**Rear suspension unit with linkage for a sports motorcycle**

**Who needs it, and why**
- A motorcycle builder needs a rear shock absorber with its linkage, ready to bolt in.
- Riders differ in weight and ride alone or in pairs, so they want to adjust it themselves.

**What it must fit**

Positions are from the underside of the upper frame lug, on its hole's axis.
- Upper lug: 15 mm thick, hole for M12.
- Frame pivot: 301 mm down, 95 mm ahead; M12 bolt, 70 mm between cheeks.
- Swingarm pick-up: lug 80 mm wide with its own bearing, for M12. Wheel hanging: 380 mm down, 75 mm behind. Full bump: 357 mm down, 105 mm behind.
- Swingarm brace: 110 mm wide, 30 mm deep, 20 mm front to back. With the wheel hanging it is centred level with the pick-up and 85 mm ahead of it.
- Room, down to 250 mm: 90 mm wide, 50 mm behind the axis, 115 mm ahead.

**Targets**
- Spring pull at the pick-up at full bump: 13 to 20 kN at every setting.
- Pull at the pick-up per newton of spring force rises by at least 15% over the travel.
- Initial pull adjustable over at least 2 kN.
- Damping set separately for bump and rebound, at least 10 settings each, with hand tools.
- Hard landing: 20 kN at the pick-up without yielding.
- Damping stays even with oil at 100 °C.
- Spray, salt and grit; no greasing between services.
- A dealer can renew oil and rod seals.
- Dry mass: 5 kg at most.

**Volume, cost and maker**
- 20,000 a year.
- Factory cost: 190 euros at most.
- The maker is a metalworking firm for chassis parts. Tooling must pay back within two years. Assembly is by hand at benches.

**Design reasoning**

## A pick-up that moves only 38 mm

From hanging to full bump the pick-up moves 23 mm up and 30 mm back, 38 mm in all. A shock straight from the upper lug to the pick-up would shorten from 387 to 372 mm. With 15 mm of stroke it would need nearly four times the force to store the same energy as one with 56 mm.

So a rocker turns on the frame pivot. Two links pull its short arm, 52.5 mm long, and its long arm, 99 mm, pushes the shock upward. The shock is 300 mm between its bolts, with 58 mm of stroke. The fixed points use it from about 0.4 to 56.7 mm.

The arms that matter are those square to the forces. Hanging, they are 94.7 mm for the shock and 51.7 mm for the links, a leverage of 1.83. At full bump they are 95.5 and 41.2 mm, or 2.32. The link arm shrinks as the rocker turns, so each newton of spring force pulls 27% harder at the pick-up.

On a hard landing, 20 kN at the pick-up means 10 kN in each link and 20 / 2.32 = 8.6 kN in the shock.

## Links that go round the brace

The brace is 110 mm wide and the pick-up lug only 80 mm, so straight links would hit it. Each link bows outward by 20.6 mm, which leaves over 3 mm beside the brace.

The bow costs strength. The bolts hold the link's ends square, so about half the bow acts as a lever. The middle is 22 x 6 mm: 10,000 N x 10.3 mm / 132 mm³ + 10,000 N / 132 mm² = about 860 MPa. Structural steel would yield. The links are 42CrMo4 strap tempered to 42 HRC, with a yield near 1200 MPa. One shape serves both sides.

## Pivots that turn, and one that hardly does

A plain lined bush at the link pivot could drag with 20 kN x 0.1 x 8.5 mm = 17 N m, or 0.4 kN at the pick-up. The rocker therefore runs on five drawn-cup needle bearings, 17 x 24 x 20 mm, behind lip seals. The bolts clamp hardened sleeves inside them.

The shock's upper eye turns by only about a degree, so a cheaper lined bush is enough there. A steel U bracket holds the eye. Its M12 stud passes through the frame lug, and 4 mm stands out beyond the tightened nut.

The bracket is 5 mm thick because its cheeks push up outside the flat that rests on the lug. On a hard landing each carries 4,300 N. In 3 mm plate that acts 4.5 mm beyond the flat: 4,300 N x 4.5 mm / 39 mm³ = about 500 MPa, and S355 yields at 355. In 5 mm plate it acts 7.5 mm beyond: 4,300 N x 7.5 mm / 108 mm³ = about 300 MPa. The bracket is then as wide as the clevis, and one M10 bolt serves both.

## Where the rod's oil goes

A 14 mm rod entering by 58 mm displaces 8.9 cm³. Gas loose in the oil would foam, so the two are kept apart. A floating piston in line with the damper needs about 32 mm of a 40 mm bore for 40 cm³ of gas, and some 15 mm for itself. That would push the lower eye into the brace.

The gas goes into a can beside the damper, on the forward side, where the brief leaves most room. A nitrile bladder holds the nitrogen at 1.1 MPa. It has no sliding seal, so the can's bore needs no fine finish.

The steel cylinder has a 40 mm bore. Its thinnest sealed wall is 2.9 mm: 8 MPa x 20 / 2.9 = 55 MPa. The can's is 1.9 mm: 3.2 MPa x 21 / 1.9 = 35 MPa.

## A spring inside 90 mm

The spring surrounds the damper and is 80 mm across, of 11 mm wire with 4.25 working turns. Its rate is G d⁴ / (8 D³ n) = 79,000 x 11⁴ / (8 x 69³ x 4.25) = 104 N/mm. It is fitted 10 mm short of its free length.

Two notched rings on an M52 x 1.5 thread move its end 6 mm either way and jam together. At full preload and full stroke it is 96 mm long, 27 mm above solid.

The wire works hard: 7.7 kN gives about 1010 MPa, or 1250 MPa with the curvature factor. It must be 54SiCr6 of 2000 MPa, peened and preset. Ordinary spring wire will not do.

A rubber stop meets the end cap at 55 mm of stroke and softens the last 1.7 mm to full bump.

## Two screws on one side

Fast oil bends stacks of 0.2 mm steel shims on the piston, seven for bump and ten for rebound. Slow oil passes needles that the rider sets.

The rebound needle runs through the hollow rod, and a cone on a cross screw in the clevis pushes it. The bump needle sits in the head, in the path to the reservoir. Both screw slots face the same side of the motorcycle. Each screw has three turns and a sprung ball that clicks four times a turn, giving 12 steps.

## Shapes for 20,000 a year

- **Head:** gravity die cast in A356. It joins the eye, cylinder, can and adjuster. Milling it from solid would start from a block of about 1.7 kg, which the cost aim rules out. The casting has 2° of draft, cored rooms behind the sockets and 1.5 mm of stock on machined faces.
- **Rocker, clevis and spring seat:** forged in 6061-T6 to hold the mass down, then machined. The rocker and clevis have a flat parting and 3.5° of draft.
- **Cylinder and can:** turned, with the same M48 x 1.5 thread into the head.
- **Rod:** 42CrMo4, turned, deep drilled, induction hardened, ground and chromed.
- **Links and bracket:** blanked and bent.
- **Shims and plates:** blanked from strip.
- **Bladder, bump stop and top-out cushion:** moulded rubber. The spring guide is moulded in glass-filled nylon.
- **Bought:** bearings, bushes, seals, O-rings, clips, gas valve, bolts and nuts.

Ageing the alloy, peening and presetting the spring, and the valve strip are ordered outside.

## Closing it by hand

1. Press the bush and seals into the head. Screw in the cylinder, with threadlocker. Run on the two rings and the spring guide, then screw in the can.
2. Fit the bladder and gas cap. Push the cap in and fit its wire clip, which the gas traps once it is charged.
3. Fit the bump valve, its needle and the adjuster cap.
4. Build the piston and shims on the rod and insert it. Clip in the seal head and drive on the end cap. Add the bump stop, jam nut, needle and clevis.
5. Fill with oil, bleed, fit the fill plug and charge with nitrogen.
6. Compress the spring, slide the bump stop up the rod and slip in the slotted seat.
7. Fit bearings, seals and sleeves to the rocker. Bolt on the rocker, links and bracket.

## Check against the brief

- **Fixed points:** met in position and travel, using 56.3 of 58 mm of stroke. The frame sleeve is still drawn at the full 70 mm between the cheeks and must get the 0.1 mm of play that the shock's sleeves have.
- **Room:** met. The unit is 80 mm wide (90 allowed) and reaches 100.5 mm ahead of the axis (115) and, as it swings, about 43 mm behind (50).
- **Brace:** met, with over 3 mm beside it and about 13 mm between it and the rocker above.
- **Spring pull at full bump:** met, 14.6 kN at least preload and 17.5 kN at most, within 13 to 20 kN.
- **Rising leverage:** met, 27% against 15%.
- **Initial pull:** met, 12 mm x 104 N/mm x 1.83 = 2.3 kN of range against 2 kN.
- **Damping settings:** met, 12 steps each against 10, though the rebound needle also lets some oil through in bump.
- **20 kN landing:** missed. The links and the bracket hold by calculation, but the shock is rated at 7 kN, less than the spring's own 7.7 kN, and here sees 8.6 kN. Its bump shims are estimated to reach yield at about 2 m/s of rod speed. Before release, the stress has to be worked out at 8.6 kN in each piece from the upper eye to the rocker, and in the bump shims at the rod speed of a landing. Whatever would yield must be strengthened within the 0.45 kg in hand, and the whole load path tested. The model doesn't have this strengthening yet.
- **Even damping at 100 °C:** to be tested.
- **Spray, and no greasing:** to be tested.
- **Dealer service:** met. The end cap pulls off and the seal head comes out behind its clip.
- **Mass:** met, 4.55 kg against 5 kg.
- **Cost:** not costed. The cast head, common link, single bearing size, plain can bore and bushed upper eye serve it. Parts, work and tooling have yet to be priced against the 190 euros.
- **Tooling payback in two years:** not shown. It has to be worked out from the prices of the dies and moulds at 20,000 a year.

Weak spots:
- The spring depends on its special wire and treatment. Its fatigue life has to be tested.
- At the worst pair of settings the rod side may cavitate from about 1.5 m/s. This stays open: it needs a higher gas pressure or stiffer shims on the head's valve, and the model has neither yet.
- The bump stop is only 13 mm long, so it acts late and stiffens quickly. A longer or softer one must be tried in the landing tests.
- The cylinder has no spanner flats and must be tightened in a split clamp.

design.py (build123d, millimetres) builds the pieces and their assembly, and ends with product, the parts list, where each made piece names the folder of its shop programs. Its other words: bodies: what moves as one, the first standing still; joins: how the copies of a body hold; joints: a tree, each at 0 in the pose drawn; after: joints that move first; holds_by: the pair that keeps a setting, or hand, or load; stops: copies that meet at the end of a range; followers: pushed along until they touch; springs: their two ends; order: each copy with the way it comes from, and how far; show: about six seconds of the product at work; stands: false if it is held, hung or bolted down; comes_out: pulls right out; hosted: borne by the machine named in part_of; bends: pressed aside as the other moves; part_of: the larger machine; seat: steadied by a rider; yearly: how many are made in a year; spec: the ratings, loads, sizes and flows of such a product; aside: pushed off its place meanwhile; tolerances: datums, sizes and fits that matter, by piece. Part 1 of 2:

FILE: design.py
"""Motorcycle rear monoshock with piggyback reservoir, rocker and links."""

from math import cos, radians, sin, sqrt, tan

from build123d import *

# Names that end in _X are stations along the damper, from the centre of the head's eye. Threads are (diameter, pitch).

# Fits and seals
RUN, SLIP, PRESS, EDGE = 0.05, 0.1, 0.05, 0.5  # clearances and interference on a diameter; broken edges
GLAND = {1.5: (1.2, 2), 2: (1.6, 2.65), 2.5: (2, 3.15)}  # O-ring cord: depth and width of its groove
RELIEF_W = 1.6  # the groove at a thread's shoulder
LEAD, LEAD_ANGLE = 1, 30  # the mouth of a bore that takes a seal or a bearing
CLIP_WIRE, CLIP_GAP = 1.6, 20  # round wire snap rings, the gap in degrees
CLIP_DEPTH, CLIP_W, CLIP_TRAP = 1, 1.85, 1.5  # their grooves; the land inside a ring is CLIP_TRAP under the bore
CLIP_RISE = CLIP_WIRE / sqrt(2) - CLIP_DEPTH + (CLIP_WIRE - SLIP) / 2  # from the foot of its cone to the wire's centre

# Pivots
LENGTH, STROKE, GAP = 300, 58, 28  # between the shock's mounts; inside bracket and clevis
SHOCK_SLEEVE_L = GAP - SLIP  # goes in by hand; the bolt then draws the cheeks onto it
SHOCK_BOLT, LINK_BOLT, BOLT_PLAY = (10, 1.25), (12, 1.25), 0.2
SLEEVE_D, RACE_D, RACE_L, LIP_L, END_PLAY = 17, 24, 20, 3, 0.5  # needle bearing and seal 17 x 24
RACE_SEAT_D = RACE_D - 0.03  # R6, for a drawn cup in light alloy
BUSH_D, BUSH_L = 19, 20  # H7 seat of a lined bush 17 x 19 x 20

# Spring, its rings and its seat
SPRING_D, WIRE, COILS, SPRING_X, SPRING_L = 80, 11, 4.25, 85, 160
PRELOAD, PRELOAD_RANGE = 10, 6  # as fitted; the ring's travel each way
RING_THREAD, RING_T, LOCK_RING_D, PRELOAD_RING_D = (52, 1.5), 5, 68, 73
NOTCHES, NOTCH_W, NOTCH_DEPTH, NOTCH_R = 8, 8, 3, 1
GUIDE_D, GUIDE_T, GUIDE_L, GUIDE_BORE = 76, 2, 12, (53, 52.5)
SPIGOT_D = SPRING_D - 2 * WIRE - 0.5
SEAT_D, SEAT_RIM, SEAT_L, SEAT_FOOT_D = 73, 2, 11, 49
SEAT_SPIGOT, SEAT_DISH_D, SEAT_DISH_Z, SEAT_SLOT = 4, 50, 1, 15
SEAT_X, PRELOAD_RING_X = SPRING_X + SPRING_L, SPRING_X - GUIDE_T - RING_T
AXIS_Z = SPRING_D / 2

# Head
EYE_R, EYE_WEB, EYE_W, CAST_DRAFT, BLEND, STOCK = 16, 25.5, GAP - 2 * END_PLAY, 2, 3, 1.5  # STOCK on cast and forged faces that are machined
SOCKET_D, SOCKET_BACK_X, SOCKET_X, SOCKET_CORNER = 56, 17, 59, 4
RISE, BASE_D, BASE_BACK_X, BASE_X, BASE_CORNER, BASE_TAPER = 72, 57, 35, 71, 10, 10  # the reservoir's base
BRIDGE_W, BRIDGE_BACK_X, BRIDGE_FRONT_X, BRIDGE_ROUND, DOME = 36, 27, 56, 5, 3
BRIDGE_TOP, BRIDGE_KNEE_Z = (40, 82), 45
ADJUSTER_X, ADJUSTER_Y, ADJUSTER_Z, BOSS_D = 44, -25, 47.5, 33
SOCKET_THREAD, SEAL_BORE_D, SEAL_BORE_L, RUN_OUT = (48, 1.5), 49, 3.5, 3  # both sockets
CHAMBER_X, HOLLOW_D, HOLLOW_X, HOLLOW_Z = 27, 28, 44, 80  # cored rooms behind the sockets
DUCT_X, DUCT_TILT, DUCT_REACH, PLUG_THREAD, PLUG_L = 36, 15, 45, (8, 1), 8  # cylinder to adjuster
PORT_D, PORT_Y, PORT_Z, VALVE_ROOM_D, VALVE_ROOM_L = 6, -6, 55, 20.5, 39  # adjuster to reservoir

# Cylinder and what closes it
TUBE_D, TUBE_END_X, THREAD_END_X, END_CAP_D, END_CAP_L = 47, 169, 97, 48, 9
BORE, TUBE_SPIGOT, TUBE_NOSE_D, TUBE_COLLAR = 40, 15, 45, 2.5
MOUTH_D, MOUTH_L, FLANGE_L, PUSH_IN = 41.5, 15, 4, 4  # vented, the seal head is pushed in to bare its clip
CAP_SPIGOT, CAP_ROOM_D, CAP_FLOOR, CAP_HOLE_D, CAP_PIN_D, CAP_PIN_R = 5, 34, 4, 16, 4, 13
HOUSING_L, TRAP_L, NOSE_D, NOSE_L, HOUSING_RING_Z = 18, 1.5, 30, 7, 6  # seal head
GUIDE_BUSH_D, GUIDE_BUSH_L, LAND_D = 16, 12, 14.5  # H7 seat of a lined bush 14 x 16 x 12
ROD_SEAL_D, ROD_SEAL_L, WIPER_L = 22, 5, 4  # rod seal 14 x 22 x 5 and wiper 14 x 22 x 4
CUSHION_D, CUSHION_BORE, CUSHION_L, CUSHION_SUNK, M14_WASHER = 27, 18, 6.5, 3.5, (15, 28, 2.5)  # the washer backs the cushion
WASHER_SEAT_D, UNDERCUT_D, UNDERCUT_W = 28.2, 30.5, 2  # the cushion's rim snaps into the undercut and keeps washer and seal in
BUMP_D, BUMP_TOP_D, BUMP_L, BUMP_LIP, GRIP = 39, 37, 13, 3, 0.4  # GRIP: how much rubber is drawn into what holds it
TUBE_X, SEAL_HEAD_X = SOCKET_X - TUBE_SPIGOT, TUBE_END_X - MOUTH_L + PUSH_IN - HOUSING_L
ROD_SEAL_Z = CUSHION_SUNK + M14_WASHER[2]
GUIDE_BUSH_Z = ROD_SEAL_Z + ROD_SEAL_L

# Reservoir
CAN_D, CAN_FOOT_D, CAN_END_X, BAND_D, BAND_L, CAN_FLATS, FLATS_TURN = 49.5, 53, 128, 52, 16, 50, 19
FOOT_L, BAND_TAPER = 2, 4
CAN_BORE, CAN_SPIGOT = 42, 10.5  # a plain bore: vented, the cap is pushed in to bare its clip
GAS_CAP_L, GAS_CAP_SUNK, GAS_WELL_D, GAS_WELL_L = 18, 1, 28, 9
GAS_PLUG_L, GAS_LIP_D, BEAD_D, BEAD_Z, BEAD_W = 14, 36, 34, 3, 5  # the cap's plug and its groove for the bladder
BLADDER_D, BLADDER_L, BLADDER_WALL, BLADDER_ROUND, BLADDER_BEAD = 39, 53, 1.5, 10, 4
VALVE_THREAD, VALVE_HEX, VALVE_STEM_D, VALVE_CAP_D, VALVE_L = (8, 1), 14, 7.7, 9, 17.5  # tyre valve 0.305 inch x 32
CAN_X, GAS_CAP_X = BASE_X - CAN_SPIGOT, CAN_END_X - GAS_CAP_SUNK - GAS_CAP_L
BLADDER_X = GAS_CAP_X + BEAD_Z + BEAD_W - BLADDER_L

# Rod and piston
ROD_D, ROD_PLAY, CHROME = 14, 0.02, 0.02  # 14 f7 over the chrome
POST_L, POST_THREAD, POST_THREAD_L = 37, (10, 1.25), 15
ROD_THREAD, ROD_THREAD_L, ROD_LEAD, DOG_D, DOG_L = (12, 1.25), 24, 2, 10, 3.5  # the dog point bottoms in the clevis
ROD_BORE, OILWAY_L, BYPASS_D, BYPASS_Z = 4.2, 44, 3, 40
# Ports are (diameter, radius of their circle, width of the inlet, radius at which its cutter stops). Stacks are shims, from the piston outward.
BUMP_PORT, BUMP_STACK = (8, 12, 10, 20), (34, 34, 34, 30, 30, 26, 22)  # 0.9 kN at 0.3 m/s
REBOUND_PORT, REBOUND_STACK = (5, 11.5, 6, 20), (30, 30, 30, 30, 30, 26, 26, 26, 22, 22)  # 2.6 kN at 0.3 m/s
PISTON = dict(d=39.6, length=14, hole=10, depth=2.5, ports=(BUMP_PORT, REBOUND_PORT))
PORTS, BAND_W, BAND_T, BAND_GAP = 3, 8, 1, 0.5  # PORTS each way
SHIM_T, CLAMP_D, CLAMP_T = 0.2, 14, 0.6
STOP_D, STOP_T, PUNCH_PLAY = 30, 3, 0.1
JET_THREAD, JET_L, JET_TAP_L, JET_HEAD_D, JET_HEAD_L = (6, 0.5), 8, 10, 8, 2.5
BUMP_STACK_T, REBOUND_STACK_T = (len(stack) * SHIM_T + CLAMP_T for stack in (BUMP_STACK, REBOUND_STACK))
SHOULDER_X = SEAL_HEAD_X + CUSHION_SUNK - CUSHION_L  # extended: the stop plate lies on the cushion
ROD_X, PISTON_X = SHOULDER_X - POST_L, SHOULDER_X - STOP_T - BUMP_STACK_T - PISTON["length"]

# Clevis
FORK_W, FORK_R, FORK_DEPTH, FORK_CORNER, FORGE_DRAFT, FORGE_ROUND = 38, 14.5, 21, 5, 3.5, 4
COLLAR_D, COLLAR_X, COLLAR_L, COLLAR_FLARE = 44, 253, 8, 5
NECK_D, NECK_X, SOCKET_L, SOCKET_TAP_L = 34, 246, 19, 17  # centres the seat and takes the rod
SCREW_X, SCREW_HEAD_D = 272, 11

# Needles, detents and the rebound screw, whose sizes run from the damper's axis toward +y
NEEDLE_D, TIP_D, ORIFICE_D, NEEDLE_ANGLE, TURNS = 4, 1.3, 2.5, 20, 3  # TURNS from shut to open
SLOT_W, SLOT_DEPTH = 1.5, 1.5
BALL_D, CLICKS, CLICK_SLOT, CLICK_SLOT_L = 3, 4, 2, 6  # CLICKS a turn: the ball drops between the edges of a slot
CLICK_D, CLICK_WIRE, CLICK_L, CLICK_FREE, CLICK_COILS = 2.9, 0.5, 4.5, 5.4, 3.5  # 10 N on the ball
BALL_ON_SLOT, BALL_ON_SPRING = (sqrt(BALL_D**2 - gap**2) / 2 for gap in (CLICK_SLOT, CLICK_D - 2 * CLICK_WIRE))  # from its centre to the edges it lies on
SCREW_THREAD, SCREW_HEAD_Y, SCREW_THREAD_Y, SCREW_END_Y = (10, 1), (-19, -13), -5.5, 13
PILOT_D, CLICK_Y, CLICK_THREAD, CLICK_SCREW_L = 8.9, 10, (4, 0.7), 3
CONE_ANGLE, CONE_R, WAIST_D = 30, 2.2, 3  # CONE_R on the damper's axis, at half travel
SCREW_TRAVEL, SCREW_SPARE = TURNS * SCREW_THREAD[1] / 2, 0.8  # each way; room beyond that, so that the needle on its seat is the stop
NEEDLE_TRAVEL = SCREW_TRAVEL * tan(radians(CONE_ANGLE))
TIP_L, TIP_IN = ((d - TIP_D) / 2 / tan(radians(NEEDLE_ANGLE)) for d in (NEEDLE_D, ORIFICE_D))
NEEDLE_X = ROD_X + JET_L - TIP_IN + NEEDLE_TRAVEL
NEEDLE_L = SCREW_X - CONE_R - NEEDLE_D / 2 / cos(radians(CONE_ANGLE)) + NEEDLE_D / 2 - NEEDLE_X

# Compression adjuster, from its face inward
ADJUSTER_D, PIN_D, PIN_R, PIN_DEPTH, PIN_TURN, KNOB_D = 25, 3, 7.5, 3.5, 15, 8
ADJUSTER_THREAD, ADJUSTER_L, ADJUSTER_TAP_L, ADJUSTER_FLOOR, ADJUSTER_RING_Z, ADJUSTER_BORE_L = (24, 1), 12, 14, 5.5, 2, 4.5
STEM_D, STEM_L, STEM_COLLAR_D, STEM_COLLAR_L, STEM_THREAD, STEM_THREAD_L = 15, 16.5, 10, 1, (6, 1), 7
CAGE_D, CAGE_L = 10, 7  # the slotted cage in which the ball clicks
KNOB_TAP_Z, BLEED_Z, ORIFICE_Z = 12, 13.5, 15  # in the stem
KNOB_L, KNOB_RING_Z, KNOB_COLLAR_L, KNOB_THREAD, KNOB_THREAD_L = 7, 2.7, 5, (6, 0.5), 5
REFILL_PORT, RELIEF_PORT = (3, 6.75, 3, 12), (4, 7.25, 4, 8.25)
VALVE = dict(d=22.9, length=5, hole=8, depth=1.5, ports=(REFILL_PORT, RELIEF_PORT))
VALVE_SHIM_D, VALVE_SHIM_T, VALVE_SHIMS = 20, 0.15, 4  # with the needle shut they pass 1 m/s of the rod at 27 bar
CHECK_D, CHECK_T, CHECK_LIFT, CHECK_SPRING = 18, 0.3, 0.8, (8.4, 16, 0.15)  # a spring of about 2 N shuts the check plate
VALVE_BORE, KNOB_TRAVEL = ADJUSTER_THREAD[0] - ADJUSTER_THREAD[1], TURNS * KNOB_THREAD[1] / 2
VALVE_Z = ADJUSTER_FLOOR + STEM_L + STEM_COLLAR_L + VALVE_SHIMS * VALVE_SHIM_T
VALVE_SEAT_Z = VALVE_Z + VALVE["length"]
STEM_STEP = VALVE_SEAT_Z + CHECK_T + CHECK_LIFT - ADJUSTER_FLOOR
KNOB_Z = ADJUSTER_FLOOR + KNOB_TRAVEL - KNOB_L  # at half travel
BALL_R = sqrt(CAGE_D**2 - CLICK_SLOT**2) / 2 - BALL_ON_SLOT  # the ball lies in a slot

# Rocker, from its shock pivot, and links
FRAME_PIVOT, LINK_PIVOT, FRAME_W, LINK_GAP = (94, 31.5), (94, -21), 70, 80
ROCKER_EYE_R, ROCKER_BOSS_R, TOP_R, BACK_R, BELLY_ANGLE = 16.5, 18.5, 47, 30, 11
ARM_FLARE_X, ARM_FLARE, POCKET_X, RIB, WEB = 20, 8, 19, 6, 8
SEAM_W, SEAM_H = 2, 0.5  # what the trimming die leaves of the flash
LINK_L, LINK_T, LINK_R, LINK_WAIST = 171, 6, 17.5, 22  # at full stroke each link pulls 8.3 kN, and its bow sees 730 MPa
LINK_FLAT, LINK_ANGLE, KNEE_R, BOW_R = 19, 19, 12, 40

# Bracket
BRACKET_T, BRACKET_W, BRACKET_H, BRACKET_LEAN = 5, 26, 31, 18  # on a hard landing its bends see 300 MPa
STUD_L, STUD_PLAIN, STUD_HEAD_D, STUD_HEAD_L, STUD_BEVEL = 31, 8, 20, 4, 1
WELD_RING = (15, 18, 0.4)  # the projection under the stud's head, as welded down
FRAME_T = 15  # the frame's lug: tightened on it, the lock nut leaves three pitches of the stud standing out
NUT_PARKED = 20  # off the frame, the nut is only run on as far as its lock

# Bought fasteners: across flats, flange, height
SHOCK_HEX, LINK_HEX, STUD_HEX, BOLT_HEX, STEM_HEX = (14, 18, 9), (17, 23, 11), (17, 25, 12), (14, 22, 9), (10, 14, 6)
SHOCK_BOLT_L, LINK_BOLT_L, BOLT_THREAD_L = 50, 110, 22
M10_WASHER, M12_WASHER, PISTON_NUT, JAM_NUT = (10.5, 20, 2), (13, 24, 2.5), (16, 10), (18, 6)

UP = (Align.CENTER, Align.CENTER, Align.MIN)
CUT = Mode.SUBTRACT


# Features of round pieces, about z unless a plane is given


def barrel(d, start, end, end_d=None, mode=Mode.ADD, plane=Plane.XY):
    with Locations(plane.offset(start)):
        if end_d is not None:
            Cone(d / 2, end_d / 2, end - start, align=UP, mode=mode)
        else:
            Cylinder(d / 2, end - start, align=UP, mode=mode)


def bore(d, start, end, end_d=None, plane=Plane.XY):
    barrel(d, start, end, end_d, CUT, plane)


def groove(root_d, start, width):
    add(Pos(0, 0, start) * washer(root_d, 2 * SPRING_D, width), mode=CUT)


def groove_in(root_d, start, width):
    bore(root_d, start, start + width)


def gland(sealed_d, start, cord):
    """An O-ring's groove in a piece that stands in a bore of sealed_d: root diameter, start, width."""
    return sealed_d - 2 * GLAND[cord][0], start, GLAND[cord][1]


def relief(thread, shoulder):
    """The groove in which a thread ends, above its shoulder: root diameter, start, width."""
    return thread[0] - 1.4 * thread[1], shoulder, RELIEF_W


def lead_in(d, at, way):
    """At the mouth of a bore that runs that way."""
    bore(d + 2 * LEAD * tan(radians(LEAD_ANGLE)), 0, LEAD, d, Plane(at, z_dir=way))


def clip_seat(d, foot, end):
    """On what shuts a bore of d: the pressure drives its cone under the clip, and the land behind it traps the clip in its groove."""
    barrel(d - SLIP, foot, foot + (CLIP_TRAP - SLIP) / 2, d - CLIP_TRAP)
    barrel(d - CLIP_TRAP, foot, end)


def clip_groove(d, foot):
    return d + 2 * CLIP_DEPTH, foot + CLIP_RISE + CLIP_WIRE / 2 - CLIP_W, CLIP_W


def bevel(piece, size, *rims):
    """Chamfers the rims given as (diameter, z)."""
    circles = piece.edges().filter_by(GeomType.CIRCLE)
    chamfer([e for e in circles for d, z in rims if abs(2 * e.radius - d) + (e.arc_center - Vector(0, 0, z)).length < 0.01], size)


def driver_slot(z):
    with Locations((0, 0, z)):
        Box(SPRING_D, SLOT_W, 2 * SLOT_DEPTH, mode=CUT)


def washer(inside, outside, length):
    with BuildPart(mode=Mode.PRIVATE) as p:
        barrel(outside, 0, length)
        bore(inside, 0, length)
    return p.part


def core(thread):
    """The drill for a thread."""
    return round(thread[0] - thread[1], 1)


# Head, cylinder and reservoir

CYLINDER_AXIS, CAN_AXIS = Plane.YZ, Plane.YZ.shift_origin((0, 0, RISE))
ADJUSTER_AXIS = Plane((ADJUSTER_X, ADJUSTER_Y, ADJUSTER_Z), x_dir=(1, 0, 0), z_dir=(0, 1, 0))
DUCT_AXIS = Plane((DUCT_X, 0, 0), x_dir=(1, 0, 0), z_dir=(0, sin(radians(DUCT_TILT)), cos(radians(DUCT_TILT))))
SOCKETS = [(axis, mouth, mouth - collar - SEAL_BORE_L, end - EDGE, end - RUN_OUT)  # mouth, thread's start and end, floor
           for axis, mouth, collar, end in ((CYLINDER_AXIS, SOCKET_X, TUBE_COLLAR, TUBE_X), (CAN_AXIS, BASE_X, 0, CAN_X))]


def drafted(sketch, width, angle, corner=0):
    """A side outline drawn out both ways from the parting, with draft."""
    with BuildPart(mode=Mode.PRIVATE) as p:
        extrude(sketch, width / 2, dir=(0, -1, 0))
        draft(p.faces().sort_by(Axis.Y)[1:-1], Plane.XZ, angle)
        if corner:
            fillet(p.faces().sort_by(Axis.Y)[0].edges(), corner)
        mirror(about=Plane.XZ)
    return p.part


def face_off(start, d=SPRING_D, plane=Plane.XZ, both=False):
    """Takes the stock off a face, from start outward."""
    bore(d, start, start + SPRING_D / 4, plane=plane)
    if both:
        bore(d, -start - SPRING_D / 4, -start, plane=plane)


def side_circle(at, r):
    with BuildSketch(Plane.XZ, mode=Mode.PRIVATE) as s, Locations(at):
        Circle(r)
    return s.sketch


def head_casting():
    """The outside of the head as it is cast."""
    cups = ((0, SOCKET_BACK_X, SOCKET_X, SOCKET_D / 2, SOCKET_CORNER), (RISE, BASE_BACK_X, BASE_X, BASE_D / 2, BASE_CORNER))
    with BuildSketch(Plane.XZ) as eye, Locations((EYE_R, 0)):
        SlotCenterToCenter(2 * EYE_R, 2 * EYE_R)
    with BuildSketch(Plane.XZ) as bridge:
        Polygon((BRIDGE_BACK_X, 0), (BRIDGE_FRONT_X, 0), (BRIDGE_FRONT_X, RISE), BRIDGE_TOP, (BRIDGE_BACK_X, BRIDGE_KNEE_Z), align=None)
    with BuildPart() as p:
        for z, back, mouth, r, corner in cups:
            with BuildSketch(Plane.XY.offset(z)) as cup:
                Polygon((back, 0), (mouth + STOCK, 0), (mouth + STOCK, CAN_FOOT_D / 2 + EDGE), (mouth - BASE_TAPER, r), (back + DOME + corner, r), (back + DOME, r - corner), align=None)
                fillet(cup.vertices().filter_by_position(Axis.X, back + DOME, back + DOME + corner), corner)
            revolve(axis=Axis((0, 0, z), (1, 0, 0)))
        for sketch, width, corner, blend in ((eye.sketch, EYE_WEB, 1.5, BLEND), (bridge.sketch, BRIDGE_W, BRIDGE_ROUND, BLEND), (side_circle((ADJUSTER_X, ADJUSTER_Z), BOSS_D / 2), BASE_D + 12, 0, 2)):
            add(drafted(sketch, width, CAST_DRAFT, corner))
            fillet(p.edges(Select.NEW), blend)
        for way in (1, -1):
            bore(BOSS_D, STOCK - ADJUSTER_Y, BOSS_D + 5, 2 * BOSS_D, Plane((ADJUSTER_X, 0, ADJUSTER_Z), z_dir=(0, way, 0)))
        add(drafted(side_circle((0, 0), EYE_R - 1), EYE_W + 2 * STOCK, CAST_DRAFT))
    return p.part


def chambers():
    """The cored rooms behind the sockets."""
    with BuildPart(mode=Mode.PRIVATE) as p:
        barrel(BORE - 2, CHAMBER_X, TUBE_X, BORE, plane=CYLINDER_AXIS)
        barrel(HOLLOW_D - 2, HOLLOW_X, CAN_X, HOLLOW_D, plane=Plane.YZ.shift_origin((0, 0, HOLLOW_Z)))
        fillet([s.edges().sort_by(Axis.X)[0] for s in p.solids()], 2)
    return p.part

def make_head():
    with BuildPart() as p:
        add(head_casting())
        face_off(EYE_W / 2, 2 * EYE_R, both=True)
        bore(BUSH_D, -EYE_W, EYE_W, plane=Plane.XZ)
        face_off(BUSH_L / 2, RACE_SEAT_D, both=True)  # seats of the grease seals
        for way in (1, -1):
            lead_in(RACE_SEAT_D, (0, -way * EYE_W / 2, 0), (0, way, 0))
        face_off(-ADJUSTER_Y, BOSS_D, Plane.XZ.shift_origin((ADJUSTER_X, 0, ADJUSTER_Z)), both=True)
        for axis, mouth, land, thread_end, floor in SOCKETS:
            face_off(mouth, BASE_D, axis)
            bore(SEAL_BORE_D, land, mouth, plane=axis)
            bore(SEAL_BORE_D, mouth - EDGE, mouth, SEAL_BORE_D + 2 * EDGE, axis)
            bore(SOCKET_THREAD[0], thread_end, mouth, plane=axis)
            bore(core(SOCKET_THREAD), floor, mouth, plane=axis)
        add(chambers(), mode=CUT)
        bore(ADJUSTER_D, 0, ADJUSTER_BORE_L, plane=ADJUSTER_AXIS)
        lead_in(ADJUSTER_D, ADJUSTER_AXIS.origin, ADJUSTER_AXIS.z_dir)
        bore(ADJUSTER_THREAD[0], 0, ADJUSTER_TAP_L, plane=ADJUSTER_AXIS)
        bore(VALVE_BORE, 0, VALVE_SEAT_Z, plane=ADJUSTER_AXIS)
        bore(VALVE_ROOM_D, 0, VALVE_ROOM_L, plane=ADJUSTER_AXIS)
        bore(core(PLUG_THREAD), -SOCKET_D, DUCT_REACH, plane=DUCT_AXIS)
        bore(core(PLUG_THREAD), DUCT_REACH, DUCT_REACH + 0.3 * core(PLUG_THREAD), 0, DUCT_AXIS)  # the drill's point
        bore(PLUG_THREAD[0], -SOCKET_D, 0, plane=DUCT_AXIS)
        bore(PORT_D, ADJUSTER_X, BASE_X, plane=Plane.YZ.shift_origin((0, PORT_Y, PORT_Z)))
    return p.part


def spigot_gland(length):
    return gland(SEAL_BORE_D, length - GLAND[2][1], 2)


def spigot(length):
    """The end that screws into the head; its O-ring lies in the thread's relief."""
    barrel(SOCKET_THREAD[0], 0, length)
    groove(*spigot_gland(length))


TUBE_COLLAR_Z, RING_THREAD_Z = TUBE_SPIGOT - TUBE_COLLAR, TUBE_SPIGOT + EDGE
TUBE_CLIP_X, CAN_CLIP_X = SEAL_HEAD_X + HOUSING_L + FLANGE_L, GAS_CAP_X + GAS_PLUG_L  # the feet of the clips' cones


def make_cylinder():
    end, thread_end = TUBE_END_X - TUBE_X, THREAD_END_X - TUBE_X
    with BuildPart() as p:
        barrel(TUBE_NOSE_D, -RUN_OUT, 0)  # is tightened against the socket's floor
        spigot(TUBE_COLLAR_Z)
        barrel(SEAL_BORE_D - SLIP, TUBE_COLLAR_Z, RING_THREAD_Z)
        barrel(RING_THREAD[0], RING_THREAD_Z, thread_end)
        barrel(TUBE_D, thread_end, end)
        bore(BORE, -RUN_OUT, end)
        bore(MOUTH_D, end - MOUTH_L, end)
        groove_in(*clip_groove(MOUTH_D, TUBE_CLIP_X - TUBE_X))
        bevel(p, 1, (SOCKET_THREAD[0], 0), (RING_THREAD[0], RING_THREAD_Z), (RING_THREAD[0], thread_end))
        bevel(p, EDGE, (TUBE_NOSE_D, -RUN_OUT), (MOUTH_D, end), (BORE, end - MOUTH_L))
    return p.part


def make_can():
    end, band = CAN_END_X - CAN_X, CAN_END_X - CAN_X - BAND_L
    with BuildPart() as p:
        spigot(CAN_SPIGOT)
        barrel(CAN_D, CAN_SPIGOT, end)
        barrel(CAN_FOOT_D, CAN_SPIGOT, CAN_SPIGOT + FOOT_L)
        barrel(CAN_FOOT_D, CAN_SPIGOT + FOOT_L, CAN_SPIGOT + BASE_TAPER, CAN_D)
        barrel(CAN_D, band - BAND_TAPER, band, BAND_D)
        barrel(BAND_D, band, end)
        bore(CAN_BORE, 0, end)
        lead_in(CAN_BORE, (0, 0, end), (0, 0, -1))
        groove_in(*clip_groove(CAN_BORE, CAN_CLIP_X - CAN_X))
        bevel(p, 1, (SOCKET_THREAD[0], 0), (BAND_D, end))
        with Locations((0, 0, band - BAND_TAPER)), PolarLocations(CAN_FLATS / 2 + 1, 2):
            Box(2, BAND_D, end, align=UP, mode=CUT)  # spanner flats
    return p.part


def make_reservoir_cap():
    face = GAS_CAP_L
    with BuildPart() as p:
        barrel(GAS_LIP_D, 0, BEAD_Z)
        barrel(CAN_BORE - SLIP, BEAD_Z, GAS_PLUG_L)
        groove(BEAD_D, BEAD_Z, BEAD_W)
        clip_seat(CAN_BORE, GAS_PLUG_L, face)
        bore(GAS_WELL_D, face - GAS_WELL_L, face)
        bore(VALVE_THREAD[0] + 2 * GLAND[1.5][1], face - GAS_WELL_L - GLAND[1.5][0], face)  # the valve's O-ring
        bore(VALVE_THREAD[0], 0, face)
        bevel(p, 1, (GAS_LIP_D, 0), (GAS_WELL_D, face))
    return p.part


def make_bladder():
    bead = BLADDER_L - BLADDER_BEAD
    with BuildPart() as p:
        barrel(BLADDER_D - 2, 0, bead, BLADDER_D)
        fillet(p.edges().sort_by(Axis.Z)[0], BLADDER_ROUND)
        offset(amount=-BLADDER_WALL, openings=p.faces().sort_by(Axis.Z)[-1])
        with BuildSketch(Plane.XZ):
            with Locations(((CAN_BORE + BEAD_D + GRIP) / 4, (bead + BLADDER_L - 0.2) / 2)):
                RectangleRounded((CAN_BORE - BEAD_D + 3 * GRIP) / 2, BLADDER_L - bead + 0.2, 1)
        revolve(axis=Axis.Z)
    return p.part


UNDERCUT = UNDERCUT_D, CUSHION_SUNK - UNDERCUT_W, UNDERCUT_W


def make_seal_head():
    foot = HOUSING_L + FLANGE_L
    end = foot + NOSE_L
    with BuildPart() as p:
        barrel(BORE - SLIP, 0, HOUSING_L)
        groove(*gland(BORE, HOUSING_RING_Z, 2.5))
        barrel(MOUTH_D - SLIP, HOUSING_L, foot)
        clip_seat(MOUTH_D, foot, foot + TRAP_L)
        barrel(NOSE_D, foot, end)
        bore(LAND_D, 0, end)
        bore(WASHER_SEAT_D, 0, ROD_SEAL_Z)
        groove_in(*UNDERCUT)
        bore(ROD_SEAL_D, 0, GUIDE_BUSH_Z)
        bore(GUIDE_BUSH_D, 0, GUIDE_BUSH_Z + GUIDE_BUSH_L)
        bore(ROD_SEAL_D, end - WIPER_L, end)
        bevel(p, EDGE, (BORE - SLIP, 0), (WASHER_SEAT_D, 0), (NOSE_D, end), (ROD_SEAL_D, end), (ROD_SEAL_D, ROD_SEAL_Z), (GUIDE_BUSH_D, GUIDE_BUSH_Z))
    return p.part


def make_end_cap():
    with BuildPart() as p:
        barrel(MOUTH_D + PRESS, -CAP_SPIGOT, 0)
        barrel(END_CAP_D, 0, END_CAP_L)
        bore(CAP_ROOM_D, -CAP_SPIGOT, END_CAP_L - CAP_FLOOR)
        bore(CAP_HOLE_D, 0, END_CAP_L)
        bevel(p, EDGE, (MOUTH_D + PRESS, -CAP_SPIGOT), (CAP_HOLE_D, END_CAP_L))
        bevel(p, 2, (END_CAP_D, END_CAP_L))
        with PolarLocations(CAP_PIN_R, 2):
            Hole(CAP_PIN_D / 2)  # vents, and a hold for the puller
    return p.part


# Rod group

ROD_L, GROUND_D = NECK_X + SOCKET_L - ROD_X, ROD_D - ROD_PLAY - 2 * CHROME
DOG_Z, ROD_NECK_Z = ROD_L - DOG_L, ROD_L - DOG_L - ROD_THREAD_L
ROD_GLAND_D, ROD_GLAND_Z = NEEDLE_D + 2 * GLAND[1.5][0], ROD_L - GLAND[1.5][1]  # an open seat for the needle's O-ring, which the clevis shuts
BAND_GROOVE = BORE - 2 * BAND_T - SLIP, (PISTON["length"] - BAND_W) / 2, BAND_W
PISTON_GLAND = gland(BORE - 2 * BAND_T, (PISTON["length"] - GLAND[1.5][1]) / 2, 1.5)


def make_rod():
    with BuildPart() as p:
        barrel(POST_THREAD[0], 0, POST_THREAD_L)
        barrel(POST_THREAD[0] - RUN, POST_THREAD_L, POST_L)
        barrel(GROUND_D, POST_L, ROD_NECK_Z - ROD_LEAD)
        barrel(GROUND_D, ROD_NECK_Z - ROD_LEAD, ROD_NECK_Z, ROD_THREAD[0])  # leads the seals on
        barrel(ROD_THREAD[0], ROD_NECK_Z, DOG_Z)
        barrel(DOG_D, DOG_Z, ROD_L)
        bore(ROD_BORE, 0, ROD_L)
        bore(core(JET_THREAD), 0, OILWAY_L)
        bore(JET_THREAD[0], 0, JET_TAP_L)
        bore(ROD_GLAND_D, ROD_GLAND_Z, ROD_L)
        bevel(p, 0.8, (POST_THREAD[0], 0), (ROD_THREAD[0], DOG_Z))
        bevel(p, 0.3, (ROD_GLAND_D, ROD_L))
        bore(BYPASS_D, -ROD_D, ROD_D, plane=Plane.YZ.shift_origin((0, 0, BYPASS_Z)))
    return p.part


def make_jet():
    with BuildPart() as p:
        barrel(JET_HEAD_D, -JET_HEAD_L, 0)
        barrel(JET_THREAD[0], 0, JET_L)
        groove(*relief(JET_THREAD, 0))
        bore(ORIFICE_D, -JET_HEAD_L, JET_L)
        bevel(p, EDGE, (JET_THREAD[0], JET_L), (JET_HEAD_D, -JET_HEAD_L))
        driver_slot(-JET_HEAD_L)
    return p.part


def ported(d, length, hole, depth, ports):
    """A valve disc. The first ports have their inlets under the shims of the lower face and are shut by those of the upper; the second the other way."""
    with BuildPart(mode=Mode.PRIVATE) as p:
        barrel(d, 0, length)
        bore(hole, 0, length)
        for (port, circle, inlet, reach), z, turn in zip(ports, (0, length), (0, 180 / PORTS)):
            with PolarLocations(circle, PORTS, turn):
                Hole(port / 2, length)
            with BuildSketch(Plane.XY.offset(z)):
                with PolarLocations((circle + reach) / 2, PORTS, turn):
                    SlotCenterToCenter(reach - circle, inlet)
            extrude(amount=depth, both=True, mode=CUT)
    return p.part


def make_piston():
    # Turned and milled, where a larger works would sinter it
    with BuildPart() as p:
        add(ported(**PISTON))
        groove(*BAND_GROOVE)
        groove(*PISTON_GLAND)
    return p.part


def make_piston_band():
    with BuildPart() as p:
        add(washer(BORE - RUN - 2 * BAND_T, BORE - RUN, BAND_W - 2 * SLIP))
        Box(BORE, BAND_GAP, BORE, align=(Align.MIN, Align.CENTER, Align.CENTER), mode=CUT)
    return p.part


def make_shim(d, hole=PISTON["hole"], thickness=SHIM_T):
    return washer(hole + PUNCH_PLAY, d, thickness)


def make_clamp_shim():
    return make_shim(CLAMP_D, thickness=CLAMP_T)


def make_valve_shim():
    return make_shim(VALVE_SHIM_D, VALVE["hole"], VALVE_SHIM_T)


def make_check_plate():
    return make_shim(CHECK_D, VALVE["hole"], CHECK_T)


def make_stop_plate():
    return make_shim(STOP_D, thickness=STOP_T)


def make_cushion():
    with BuildPart() as p:
        barrel(CUSHION_D - 1, 0, CUSHION_L - UNDERCUT_W, CUSHION_D)
        barrel(UNDERCUT_D - 2 * SLIP, CUSHION_L - UNDERCUT_W, CUSHION_L)
        bore(CUSHION_BORE, 0, CUSHION_L)
    return p.part


BUMP_POCKET = round(JAM_NUT[0] / cos(radians(30)) - GRIP, 1), BUMP_LIP, BUMP_L  # clear above the jam nut, so that the wall round it takes the blow


def make_bump_stop():
    with BuildPart() as p:
        barrel(BUMP_TOP_D, 0, BUMP_L, BUMP_D)
        bore(ROD_D - GRIP, 0, BUMP_L)
        bore(*BUMP_POCKET)
        fillet(p.faces().sort_by(Axis.Z)[0].outer_wire().edges(), 2)
    return p.part


def make_rebound_needle():
    with BuildPart() as p:
        barrel(TIP_D, 0, TIP_L, NEEDLE_D)
        barrel(NEEDLE_D, TIP_L, NEEDLE_L - NEEDLE_D / 2)
        with Locations((0, 0, NEEDLE_L - NEEDLE_D / 2)):
            Sphere(NEEDLE_D / 2, 0, align=UP)
    return p.part


SCREW_RING_Y = SCREW_HEAD_Y[1] - 1 - GLAND[1.5][1]
CONE_Y = [(CONE_R - d / 2) / tan(radians(CONE_ANGLE)) for d in (PILOT_D, WAIST_D)]
PILOT_Y = NEEDLE_D / 2 + SCREW_TRAVEL  # backed right out, the pilot meets the needle
FLUTE_R = sqrt(PILOT_D**2 - CLICK_SLOT**2) / 2


def make_rebound_screw():
    with BuildPart() as p:
        barrel(SCREW_HEAD_D - SLIP, *SCREW_HEAD_Y)
        groove(*gland(SCREW_HEAD_D, SCREW_RING_Y, 1.5))
        barrel(SCREW_THREAD[0], SCREW_HEAD_Y[1], SCREW_THREAD_Y - EDGE)
        barrel(SCREW_THREAD[0], SCREW_THREAD_Y - EDGE, SCREW_THREAD_Y, PILOT_D)
        groove(*relief(SCREW_THREAD, SCREW_HEAD_Y[1]))
        barrel(PILOT_D, SCREW_THREAD_Y, CONE_Y[0])
        barrel(PILOT_D, *CONE_Y, WAIST_D)
        barrel(WAIST_D, CONE_Y[1], PILOT_Y)
        barrel(PILOT_D, PILOT_Y, SCREW_END_Y)
        bevel(p, EDGE, (SCREW_HEAD_D - SLIP, SCREW_HEAD_Y[0]), (PILOT_D, SCREW_END_Y))
        with Locations((0, 0, SCREW_END_Y)), PolarLocations(FLUTE_R, CLICKS):
            Hole(CLICK_SLOT / 2, CLICK_SLOT_L)
        driver_slot(SCREW_HEAD_Y[0])
    return p.part


CLEVIS_AXIS = Plane.YZ.offset(-LENGTH)  # the clevis is drawn about its bolt
SCREW_AXIS = Plane((SCREW_X - LENGTH, 0, 0), x_dir=(1, 0, 0), z_dir=(0, 1, 0))
CLICK_AXIS = Plane((SCREW_X - LENGTH, CLICK_Y, 0), x_dir=(1, 0, 0), z_dir=(0, 0, -1))
SCREW_FLOORS = SCREW_HEAD_Y[1] + SCREW_TRAVEL + SCREW_SPARE, SCREW_THREAD_Y + 2 * SCREW_TRAVEL, SCREW_END_Y + SCREW_TRAVEL + 1  # head, thread, pilot
CLICK_BALL_R = FLUTE_R + BALL_ON_SLOT
CLICK_SCREW_R = CLICK_BALL_R + BALL_ON_SPRING + CLICK_L
CLICK_TAP_R = CLICK_SCREW_R - 1.5 * CLICK_THREAD[1]  # the detent's screw is run home into the tap's lead


def clevis_forging():
    front, collar = NECK_X - 2 * STOCK - LENGTH, COLLAR_X + COLLAR_L - LENGTH
    knee = collar + COLLAR_FLARE
    with BuildSketch(Plane.XZ) as side:
        Polygon((0, 0), (0, FORK_R), (knee, FORK_R), (collar - COLLAR_FLARE, COLLAR_D - FORK_R), (front, COLLAR_D - FORK_R), (front, 0), align=None)
        fillet(side.vertices().sort_by_distance((knee, FORK_R))[0], FORGE_ROUND)
        mirror(about=Plane.XZ)
        Circle(FORK_R)
    with BuildPart() as p:
        add(drafted(side.sketch, FORK_W, FORGE_DRAFT, FORGE_ROUND))
        barrel(COLLAR_D, 0, 2 * LENGTH, mode=Mode.INTERSECT, plane=CLEVIS_AXIS)
    return p.part


def make_clevis():
    with BuildPart() as p:
        add(clevis_forging())
        bore(2 * COLLAR_D, 0, COLLAR_X, plane=CLEVIS_AXIS)
        barrel(NECK_D - 2 * SLIP, NECK_X, COLLAR_X, plane=CLEVIS_AXIS)
        with BuildSketch():
            RectangleRounded(2 * FORK_DEPTH, GAP, FORK_CORNER)
        extrude(amount=COLLAR_D, both=True, mode=CUT)
        bore(SHOCK_BOLT[0] + BOLT_PLAY, -FORK_W, FORK_W, plane=Plane.XZ)
        bore(ROD_THREAD[0], NECK_X, NECK_X + SOCKET_TAP_L, plane=CLEVIS_AXIS)
        bore(core(ROD_THREAD), NECK_X, NECK_X + SOCKET_L, plane=CLEVIS_AXIS)
        bore(ROD_BORE, NECK_X, SCREW_X, plane=CLEVIS_AXIS)
        for d, floor in zip((SCREW_HEAD_D, SCREW_THREAD[0], core(SCREW_THREAD)), SCREW_FLOORS):
            bore(d, -FORK_W, floor, plane=SCREW_AXIS)
        lead_in(SCREW_HEAD_D, SCREW_AXIS.offset(-FORK_W / 2).origin, SCREW_AXIS.z_dir)
        bore(core(CLICK_THREAD), 0, FORK_W, plane=CLICK_AXIS)
        bore(CLICK_THREAD[0], CLICK_TAP_R, FORK_W, plane=CLICK_AXIS)
    return p.part

# Compression adjuster


def make_adjuster_cap():
    with BuildPart() as p:
        barrel(ADJUSTER_D - SLIP, 0, ADJUSTER_RING_Z)
        barrel(ADJUSTER_THREAD[0], ADJUSTER_RING_Z, ADJUSTER_L)
        groove(*gland(ADJUSTER_D, ADJUSTER_RING_Z, 1.5))
        bore(KNOB_D, 0, ADJUSTER_FLOOR)
        bore(STEM_D, ADJUSTER_FLOOR, ADJUSTER_L)
        bevel(p, EDGE, (ADJUSTER_D - SLIP, 0), (ADJUSTER_THREAD[0], ADJUSTER_L), (KNOB_D, ADJUSTER_FLOOR))
        with PolarLocations(PIN_R, 2):
            Hole(PIN_D / 2, PIN_DEPTH)  # for a pin spanner
    return p.part


def make_valve_stem():
    end = STEM_STEP + STEM_THREAD_L
    with BuildPart() as p:
        barrel(STEM_D - SLIP, 0, STEM_L)
        barrel(STEM_COLLAR_D, STEM_L, STEM_L + STEM_COLLAR_L)
        barrel(VALVE["hole"] - RUN, STEM_L, STEM_STEP)
        barrel(STEM_THREAD[0], STEM_STEP, end)
        groove(*relief(STEM_THREAD, STEM_STEP))
        bore(CAGE_D, 0, CAGE_L)
        bore(KNOB_THREAD[0], 0, KNOB_TAP_Z)
        bore(core(KNOB_THREAD), 0, ORIFICE_Z)
        bore(ORIFICE_D, 0, end)
        bevel(p, EDGE, (STEM_D - SLIP, 0), (STEM_THREAD[0], end))
        with PolarLocations(0, CLICKS // 2, 0, 180):
            Box(STEM_D, CLICK_SLOT, CLICK_SLOT_L, align=UP, mode=CUT)
        bore(ORIFICE_D, -STEM_D, STEM_D, plane=Plane.YZ.shift_origin((0, 0, BLEED_Z)))
    return p.part


def make_valve_body():
    return ported(**VALVE)


KNOB_BALL_Z, KNOB_THREAD_Z = KNOB_L + KNOB_COLLAR_L / 2, KNOB_L + KNOB_COLLAR_L
KNOB_TIP_Z = ADJUSTER_FLOOR + ORIFICE_Z - KNOB_Z - KNOB_TRAVEL + TIP_IN
KNOB_SPRING_R = BALL_R - BALL_ON_SPRING - CLICK_L


def make_compression_needle():
    with BuildPart() as p:
        barrel(KNOB_D - SLIP, 0, KNOB_L)
        groove(*gland(KNOB_D, KNOB_RING_Z, 1.5))
        barrel(CAGE_D - SLIP, KNOB_L, KNOB_THREAD_Z)
        barrel(KNOB_THREAD[0], KNOB_THREAD_Z, KNOB_THREAD_Z + KNOB_THREAD_L)
        groove(*relief(KNOB_THREAD, KNOB_THREAD_Z))
        barrel(NEEDLE_D, KNOB_THREAD_Z, KNOB_TIP_Z - TIP_L)
        barrel(NEEDLE_D, KNOB_TIP_Z - TIP_L, KNOB_TIP_Z, TIP_D)
        bevel(p, 0.3, (KNOB_D - SLIP, 0), (KNOB_THREAD[0], KNOB_THREAD_Z + KNOB_THREAD_L))
        bore(BALL_D + SLIP, KNOB_SPRING_R, CAGE_D, plane=Plane.YZ.shift_origin((0, 0, KNOB_BALL_Z)))
        driver_slot(0)
    return p.part


def make_detent_spring():
    return washer(CLICK_D - 2 * CLICK_WIRE, CLICK_D, CLICK_L)


# Spring and its seats


def make_spring():
    return washer(SPRING_D - 2 * WIRE, SPRING_D, SPRING_L)


def make_ring(d):
    with BuildPart() as p:
        with BuildSketch() as s:
            Circle(d / 2)
            with PolarLocations(d / 2, NOTCHES):
                Rectangle(2 * NOTCH_DEPTH, NOTCH_W, mode=CUT)
            fillet(s.vertices(), NOTCH_R)
            Circle(RING_THREAD[0] / 2, mode=CUT)
        extrude(amount=RING_T)
    return p.part


def make_spring_guide():
    with BuildPart() as p:
        barrel(GUIDE_D, 0, GUIDE_T)
        barrel(SPIGOT_D - 2 * EDGE, GUIDE_T, GUIDE_L, SPIGOT_D - 3 * EDGE)
        fillet(p.edges().filter_by_position(Axis.Z, GUIDE_T, GUIDE_T).sort_by(SortBy.RADIUS)[0], EDGE)
        bore(GUIDE_BORE[0], 0, GUIDE_L, GUIDE_BORE[1])
    return p.part


def make_spring_seat():
    with BuildPart() as p:
        barrel(SPIGOT_D, -SEAT_SPIGOT, 0)
        barrel(SEAT_D, 0, SEAT_RIM)
        barrel(SEAT_D, SEAT_RIM, SEAT_L, SEAT_FOOT_D)
        bore(SEAT_DISH_D, -SEAT_SPIGOT, SEAT_DISH_Z, SEAT_DISH_D - 2 * (SEAT_SPIGOT + SEAT_DISH_Z))
        bore(NECK_D, 0, SEAT_L)
        bore(COLLAR_D + 1, COLLAR_X - SEAT_X, SEAT_L)
        Box(SEAT_D, SEAT_SLOT, SEAT_D, align=(Align.MIN, Align.CENTER, Align.CENTER), mode=CUT)
    return p.part


# Linkage

PIVOTS = (((0, 0), GAP), (FRAME_PIVOT, FRAME_W), (LINK_PIVOT, LINK_GAP))  # where, and the length of the sleeve


def waist(a, a_r, b, b_r, r):
    """A hollow arc of radius r from the circle at a to the circle at b, on the left of the way."""
    a, b = Vector(a), Vector(b)
    run, way = (b - a).length, (b - a).normalized()
    along = ((a_r + r) ** 2 - (b_r + r) ** 2 + run**2) / (2 * run)
    centre = a + way * along + Vector(-way.Y, way.X) * sqrt((a_r + r) ** 2 - along**2)
    return RadiusArc(a + (centre - a).normalized() * a_r, b + (centre - b).normalized() * b_r, -r)


def rocker_outline():
    belly = Vector(0, -ROCKER_EYE_R).rotate(Axis.Z, -BELLY_ANGLE)
    foot = (LINK_PIVOT[0], belly.Y - (LINK_PIVOT[0] - belly.X) * tan(radians(BELLY_ANGLE)))
    with BuildSketch(Plane.XZ, mode=Mode.PRIVATE) as s:
        with BuildLine():
            top = waist((0, 0), ROCKER_EYE_R, FRAME_PIVOT, ROCKER_BOSS_R, TOP_R)
            back = waist(FRAME_PIVOT, ROCKER_BOSS_R, LINK_PIVOT, ROCKER_BOSS_R, BACK_R)
            TangentArc(top @ 1, back @ 0, tangent=top % 1)
            Polyline(back @ 1, foot, belly)
            TangentArc(top @ 0, belly, tangent=-(top % 0))
        make_face()
        with Locations(LINK_PIVOT):
            Circle(ROCKER_BOSS_R)
        fillet(s.vertices().sort_by_distance((foot[0] - ROCKER_BOSS_R, foot[1]))[0], 2 * BLEND)
    return s.sketch


def rocker_forging():
    outline, eye_w, far = rocker_outline(), GAP / 2 - END_PLAY, 2 * FRAME_PIVOT[0]
    flare = eye_w + (far - ARM_FLARE_X) * tan(radians(ARM_FLARE))
    with BuildPart() as pockets:
        with BuildSketch(Plane.XZ.offset(WEB / 2)) as pocket:
            add(Plane.XZ.to_local_coords(outline))
            offset(amount=-RIB)
            Circle(POCKET_X, mode=CUT)
            with Locations(FRAME_PIVOT, LINK_PIVOT):
                Circle(ROCKER_BOSS_R - 0.3, mode=CUT)
            fillet([v for v in pocket.vertices() if min((Vector(v) - at).length for at, _ in PIVOTS) < POCKET_X + SLIP], BLEND + 1)
        extrude(amount=LINK_GAP / 2)
        draft(pockets.faces().sort_by(Axis.Y)[1:-1], Plane.XZ.offset(WEB / 2), -FORGE_DRAFT)
        fillet(pockets.faces().sort_by(Axis.Y)[-1].edges(), BLEND)
        mirror(about=Plane.XZ)
    with BuildPart() as p:
        with BuildSketch():  # the arm in plan
            Polygon((-far, -eye_w), (ARM_FLARE_X, -eye_w), (far, -flare), (far, flare), (ARM_FLARE_X, eye_w), (-far, eye_w), align=None)
        extrude(amount=far, both=True)
        for at, width in PIVOTS[1:]:
            add(drafted(side_circle(at, ROCKER_BOSS_R + 0.2), width - 2 * END_PLAY + 2 * STOCK, FORGE_DRAFT))
            fillet(p.edges(Select.NEW), BLEND)
        add(drafted(outline, 1.2 * LINK_GAP, FORGE_DRAFT), mode=Mode.INTERSECT)
        add(pockets.part, mode=CUT)
        with BuildSketch(Plane.XZ):
            add(Plane.XZ.to_local_coords(outline))
            offset(amount=SEAM_H)
        extrude(amount=SEAM_W / 2, both=True)
        add(drafted(side_circle((0, 0), ROCKER_EYE_R - EDGE), 2 * (eye_w + STOCK), FORGE_DRAFT))
    return p.part


def make_rocker():
    with BuildPart() as p:
        add(rocker_forging())
        for (x, z), width in PIVOTS:
            axis = Plane.XZ.shift_origin((x, 0, z))
            face_off(width / 2 - END_PLAY, 2 * ROCKER_BOSS_R + 1, axis, both=True)
            bore(RACE_SEAT_D, -width, width, plane=axis)
            for way in (1, -1):
                lead_in(RACE_SEAT_D, (x, way * (END_PLAY - width / 2), z), (0, way, 0))
    return p.part


def make_sleeve(bolt, length):
    with BuildPart() as p:
        barrel(SLEEVE_D - 0.03, -length / 2, length / 2)
        bevel(p, EDGE, (SLEEVE_D - 0.03, -length / 2), (SLEEVE_D - 0.03, length / 2))
        Hole((bolt[0] + BOLT_PLAY) / 2)
    return p.part


LINK_BOW = (LINK_L / 2 - LINK_FLAT) * tan(radians(LINK_ANGLE))


def make_link():
    with BuildPart() as p:
        with BuildSketch(Plane.XZ):
            with BuildLine():
                for side, knee, bow in ((0, KNEE_R + LINK_T, BOW_R), (LINK_T, KNEE_R, BOW_R + LINK_T)):
                    shift = side * tan(radians(LINK_ANGLE / 2))
                    FilletPolyline((-LINK_R, side), (LINK_FLAT - shift, side), (LINK_L / 2, LINK_BOW + side / cos(radians(LINK_ANGLE))), (LINK_L - LINK_FLAT + shift, side), (LINK_L + LINK_R, side), radius=(knee, bow, knee))
                for x in (-LINK_R, LINK_L + LINK_R):
                    Line((x, 0), (x, LINK_T))
            make_face()
        extrude(amount=LINK_R, both=True)
        with BuildSketch():
            with BuildLine():
                top = ThreePointArc((0, LINK_R), (LINK_L / 2, LINK_WAIST / 2), (LINK_L, LINK_R))
                mirror(top, Plane.XZ)
                CenterArc((0, 0), LINK_R, 90, 180)
                CenterArc((LINK_L, 0), LINK_R, -90, 180)
            make_face()
            with Locations((0, 0), (LINK_L, 0)):
                Circle((LINK_BOLT[0] + BOLT_PLAY) / 2, mode=CUT)
        extrude(amount=LINK_L, mode=Mode.INTERSECT)
    return p.part


def make_bracket():
    with BuildPart() as p:
        with BuildSketch(Plane.YZ):
            with Locations((0, BRACKET_H)):
                RectangleRounded(GAP + 2 * BRACKET_T, 4 * BRACKET_H, 2 * BRACKET_T, align=(Align.CENTER, Align.MAX))
            with Locations((0, BRACKET_H - BRACKET_T)):
                RectangleRounded(GAP, 4 * BRACKET_H, BRACKET_T, align=(Align.CENTER, Align.MAX), mode=CUT)
        extrude(amount=BRACKET_W / 2, both=True)
        with BuildSketch(Plane.XZ):
            with Locations((0, BRACKET_H)):
                SlotCenterToCenter(2 * BRACKET_H, BRACKET_W, 90)
            Circle((SHOCK_BOLT[0] + BOLT_PLAY) / 2, mode=CUT)
        extrude(amount=GAP, both=True, mode=Mode.INTERSECT)
        bore(LINK_BOLT[0] + BOLT_PLAY, 0, BRACKET_H)
    return p.part


def make_stud():
    head, end = -WELD_RING[2], BRACKET_T + STUD_L
    with BuildPart() as p:
        barrel(STUD_HEAD_D, head - STUD_HEAD_L, head)
        add(Pos(0, 0, head) * washer(*WELD_RING))
        barrel(LINK_BOLT[0], head, end)
        bevel(p, STUD_BEVEL, (STUD_HEAD_D, head - STUD_HEAD_L), (LINK_BOLT[0], end))
    return p.part


# Bought parts


def hexagon(flats, start, end):
    with BuildSketch(Plane.XY.offset(start)) as s:
        RegularPolygon(flats / 2, 6, major_radius=False)
    extrude(s.sketch, end - start)


def flanged(flats, flange, height):
    """The head of a flange bolt, or the outside of a flange nut."""
    hexagon(flats, 0, height)
    barrel(flats + 2 * height, 0, height, flats, Mode.INTERSECT)
    barrel(flange, 0, 1.5)
    barrel(flange, 1.5, 3, flats)


def flange_nut(thread, sizes):
    with BuildPart() as p:
        flanged(*sizes)
        Hole(thread[0] / 2)
    return p.part


def flange_bolt(thread, length, sizes):
    with BuildPart() as p:
        flanged(*sizes)
        bore(sizes[0] - 6, sizes[2] - 1, sizes[2], sizes[0] - 3)
        barrel(thread[0], -length, 0)
        bevel(p, 0.8, (thread[0], -length))
    return p.part


def nut(d, flats, height, crown=0):
    """The crown of a lock nut lies at z = 0."""
    with BuildPart() as p:
        hexagon(flats, crown, height)
        barrel(flats - 3, 0, height)
        Hole(d / 2)
    return p.part


def set_screw(d, length, key):
    with BuildPart() as p:
        barrel(d, -length, 0)
        with BuildSketch():
            RegularPolygon(key / 2, 6, major_radius=False)
        extrude(amount=-length / 2, mode=CUT)
    return p.part


def o_ring(inside, cord):
    return Torus((inside + cord) / 2, cord / 2)


def curved_washer(inside, outside, thickness, height):
    """As it sits, pressed down to the height given."""
    with BuildPart() as p:
        with BuildSketch(Plane.XZ):
            with BuildLine():
                for z in (0, thickness):
                    SagittaArc((-outside / 2, z), (outside / 2, z), height - thickness)
                for x in (-outside / 2, outside / 2):
                    Line((x, 0), (x, thickness))
            make_face()
        extrude(amount=outside, both=True)
        add(washer(inside, outside, height), mode=Mode.INTERSECT)
    return p.part


def clip(d):
    return Torus((d - CLIP_WIRE) / 2 + CLIP_DEPTH, CLIP_WIRE / 2, major_angle=360 - CLIP_GAP, align=None)


def lined_bush(inside, outside, length):
    """Wrapped, to ISO 3547, as it is sold: its H7 seat closes it by PRESS, which leaves the bore 0.03 over size."""
    return washer(inside + 0.03 + PRESS, outside + PRESS, length)


def gas_valve():
    with BuildPart() as p:
        barrel(VALVE_THREAD[0], -8, 0)
        hexagon(VALVE_HEX, 0, 4)
        barrel(VALVE_STEM_D, 4, VALVE_L)
        barrel(VALVE_CAP_D, VALVE_L / 2, VALVE_L)
        bevel(p, 1, (VALVE_CAP_D, VALVE_L))
    return p.part


def transit_plug():
    with BuildPart() as p:
        barrel(LINK_BOLT[0] + BOLT_PLAY + GRIP, -10, 1)
        with Locations(Rot(0, 18, 0)):
            Box(5, 2, 17, align=UP)  # pull tab
    return p.part


def on_axis(x, rise=0, turn=0):
    """A piece's z along the damper; its x points down before it is turned."""
    return Pos(x, 0, AXIS_Z + rise) * Rot(0, 90, 0) * Rot(0, 0, turn)
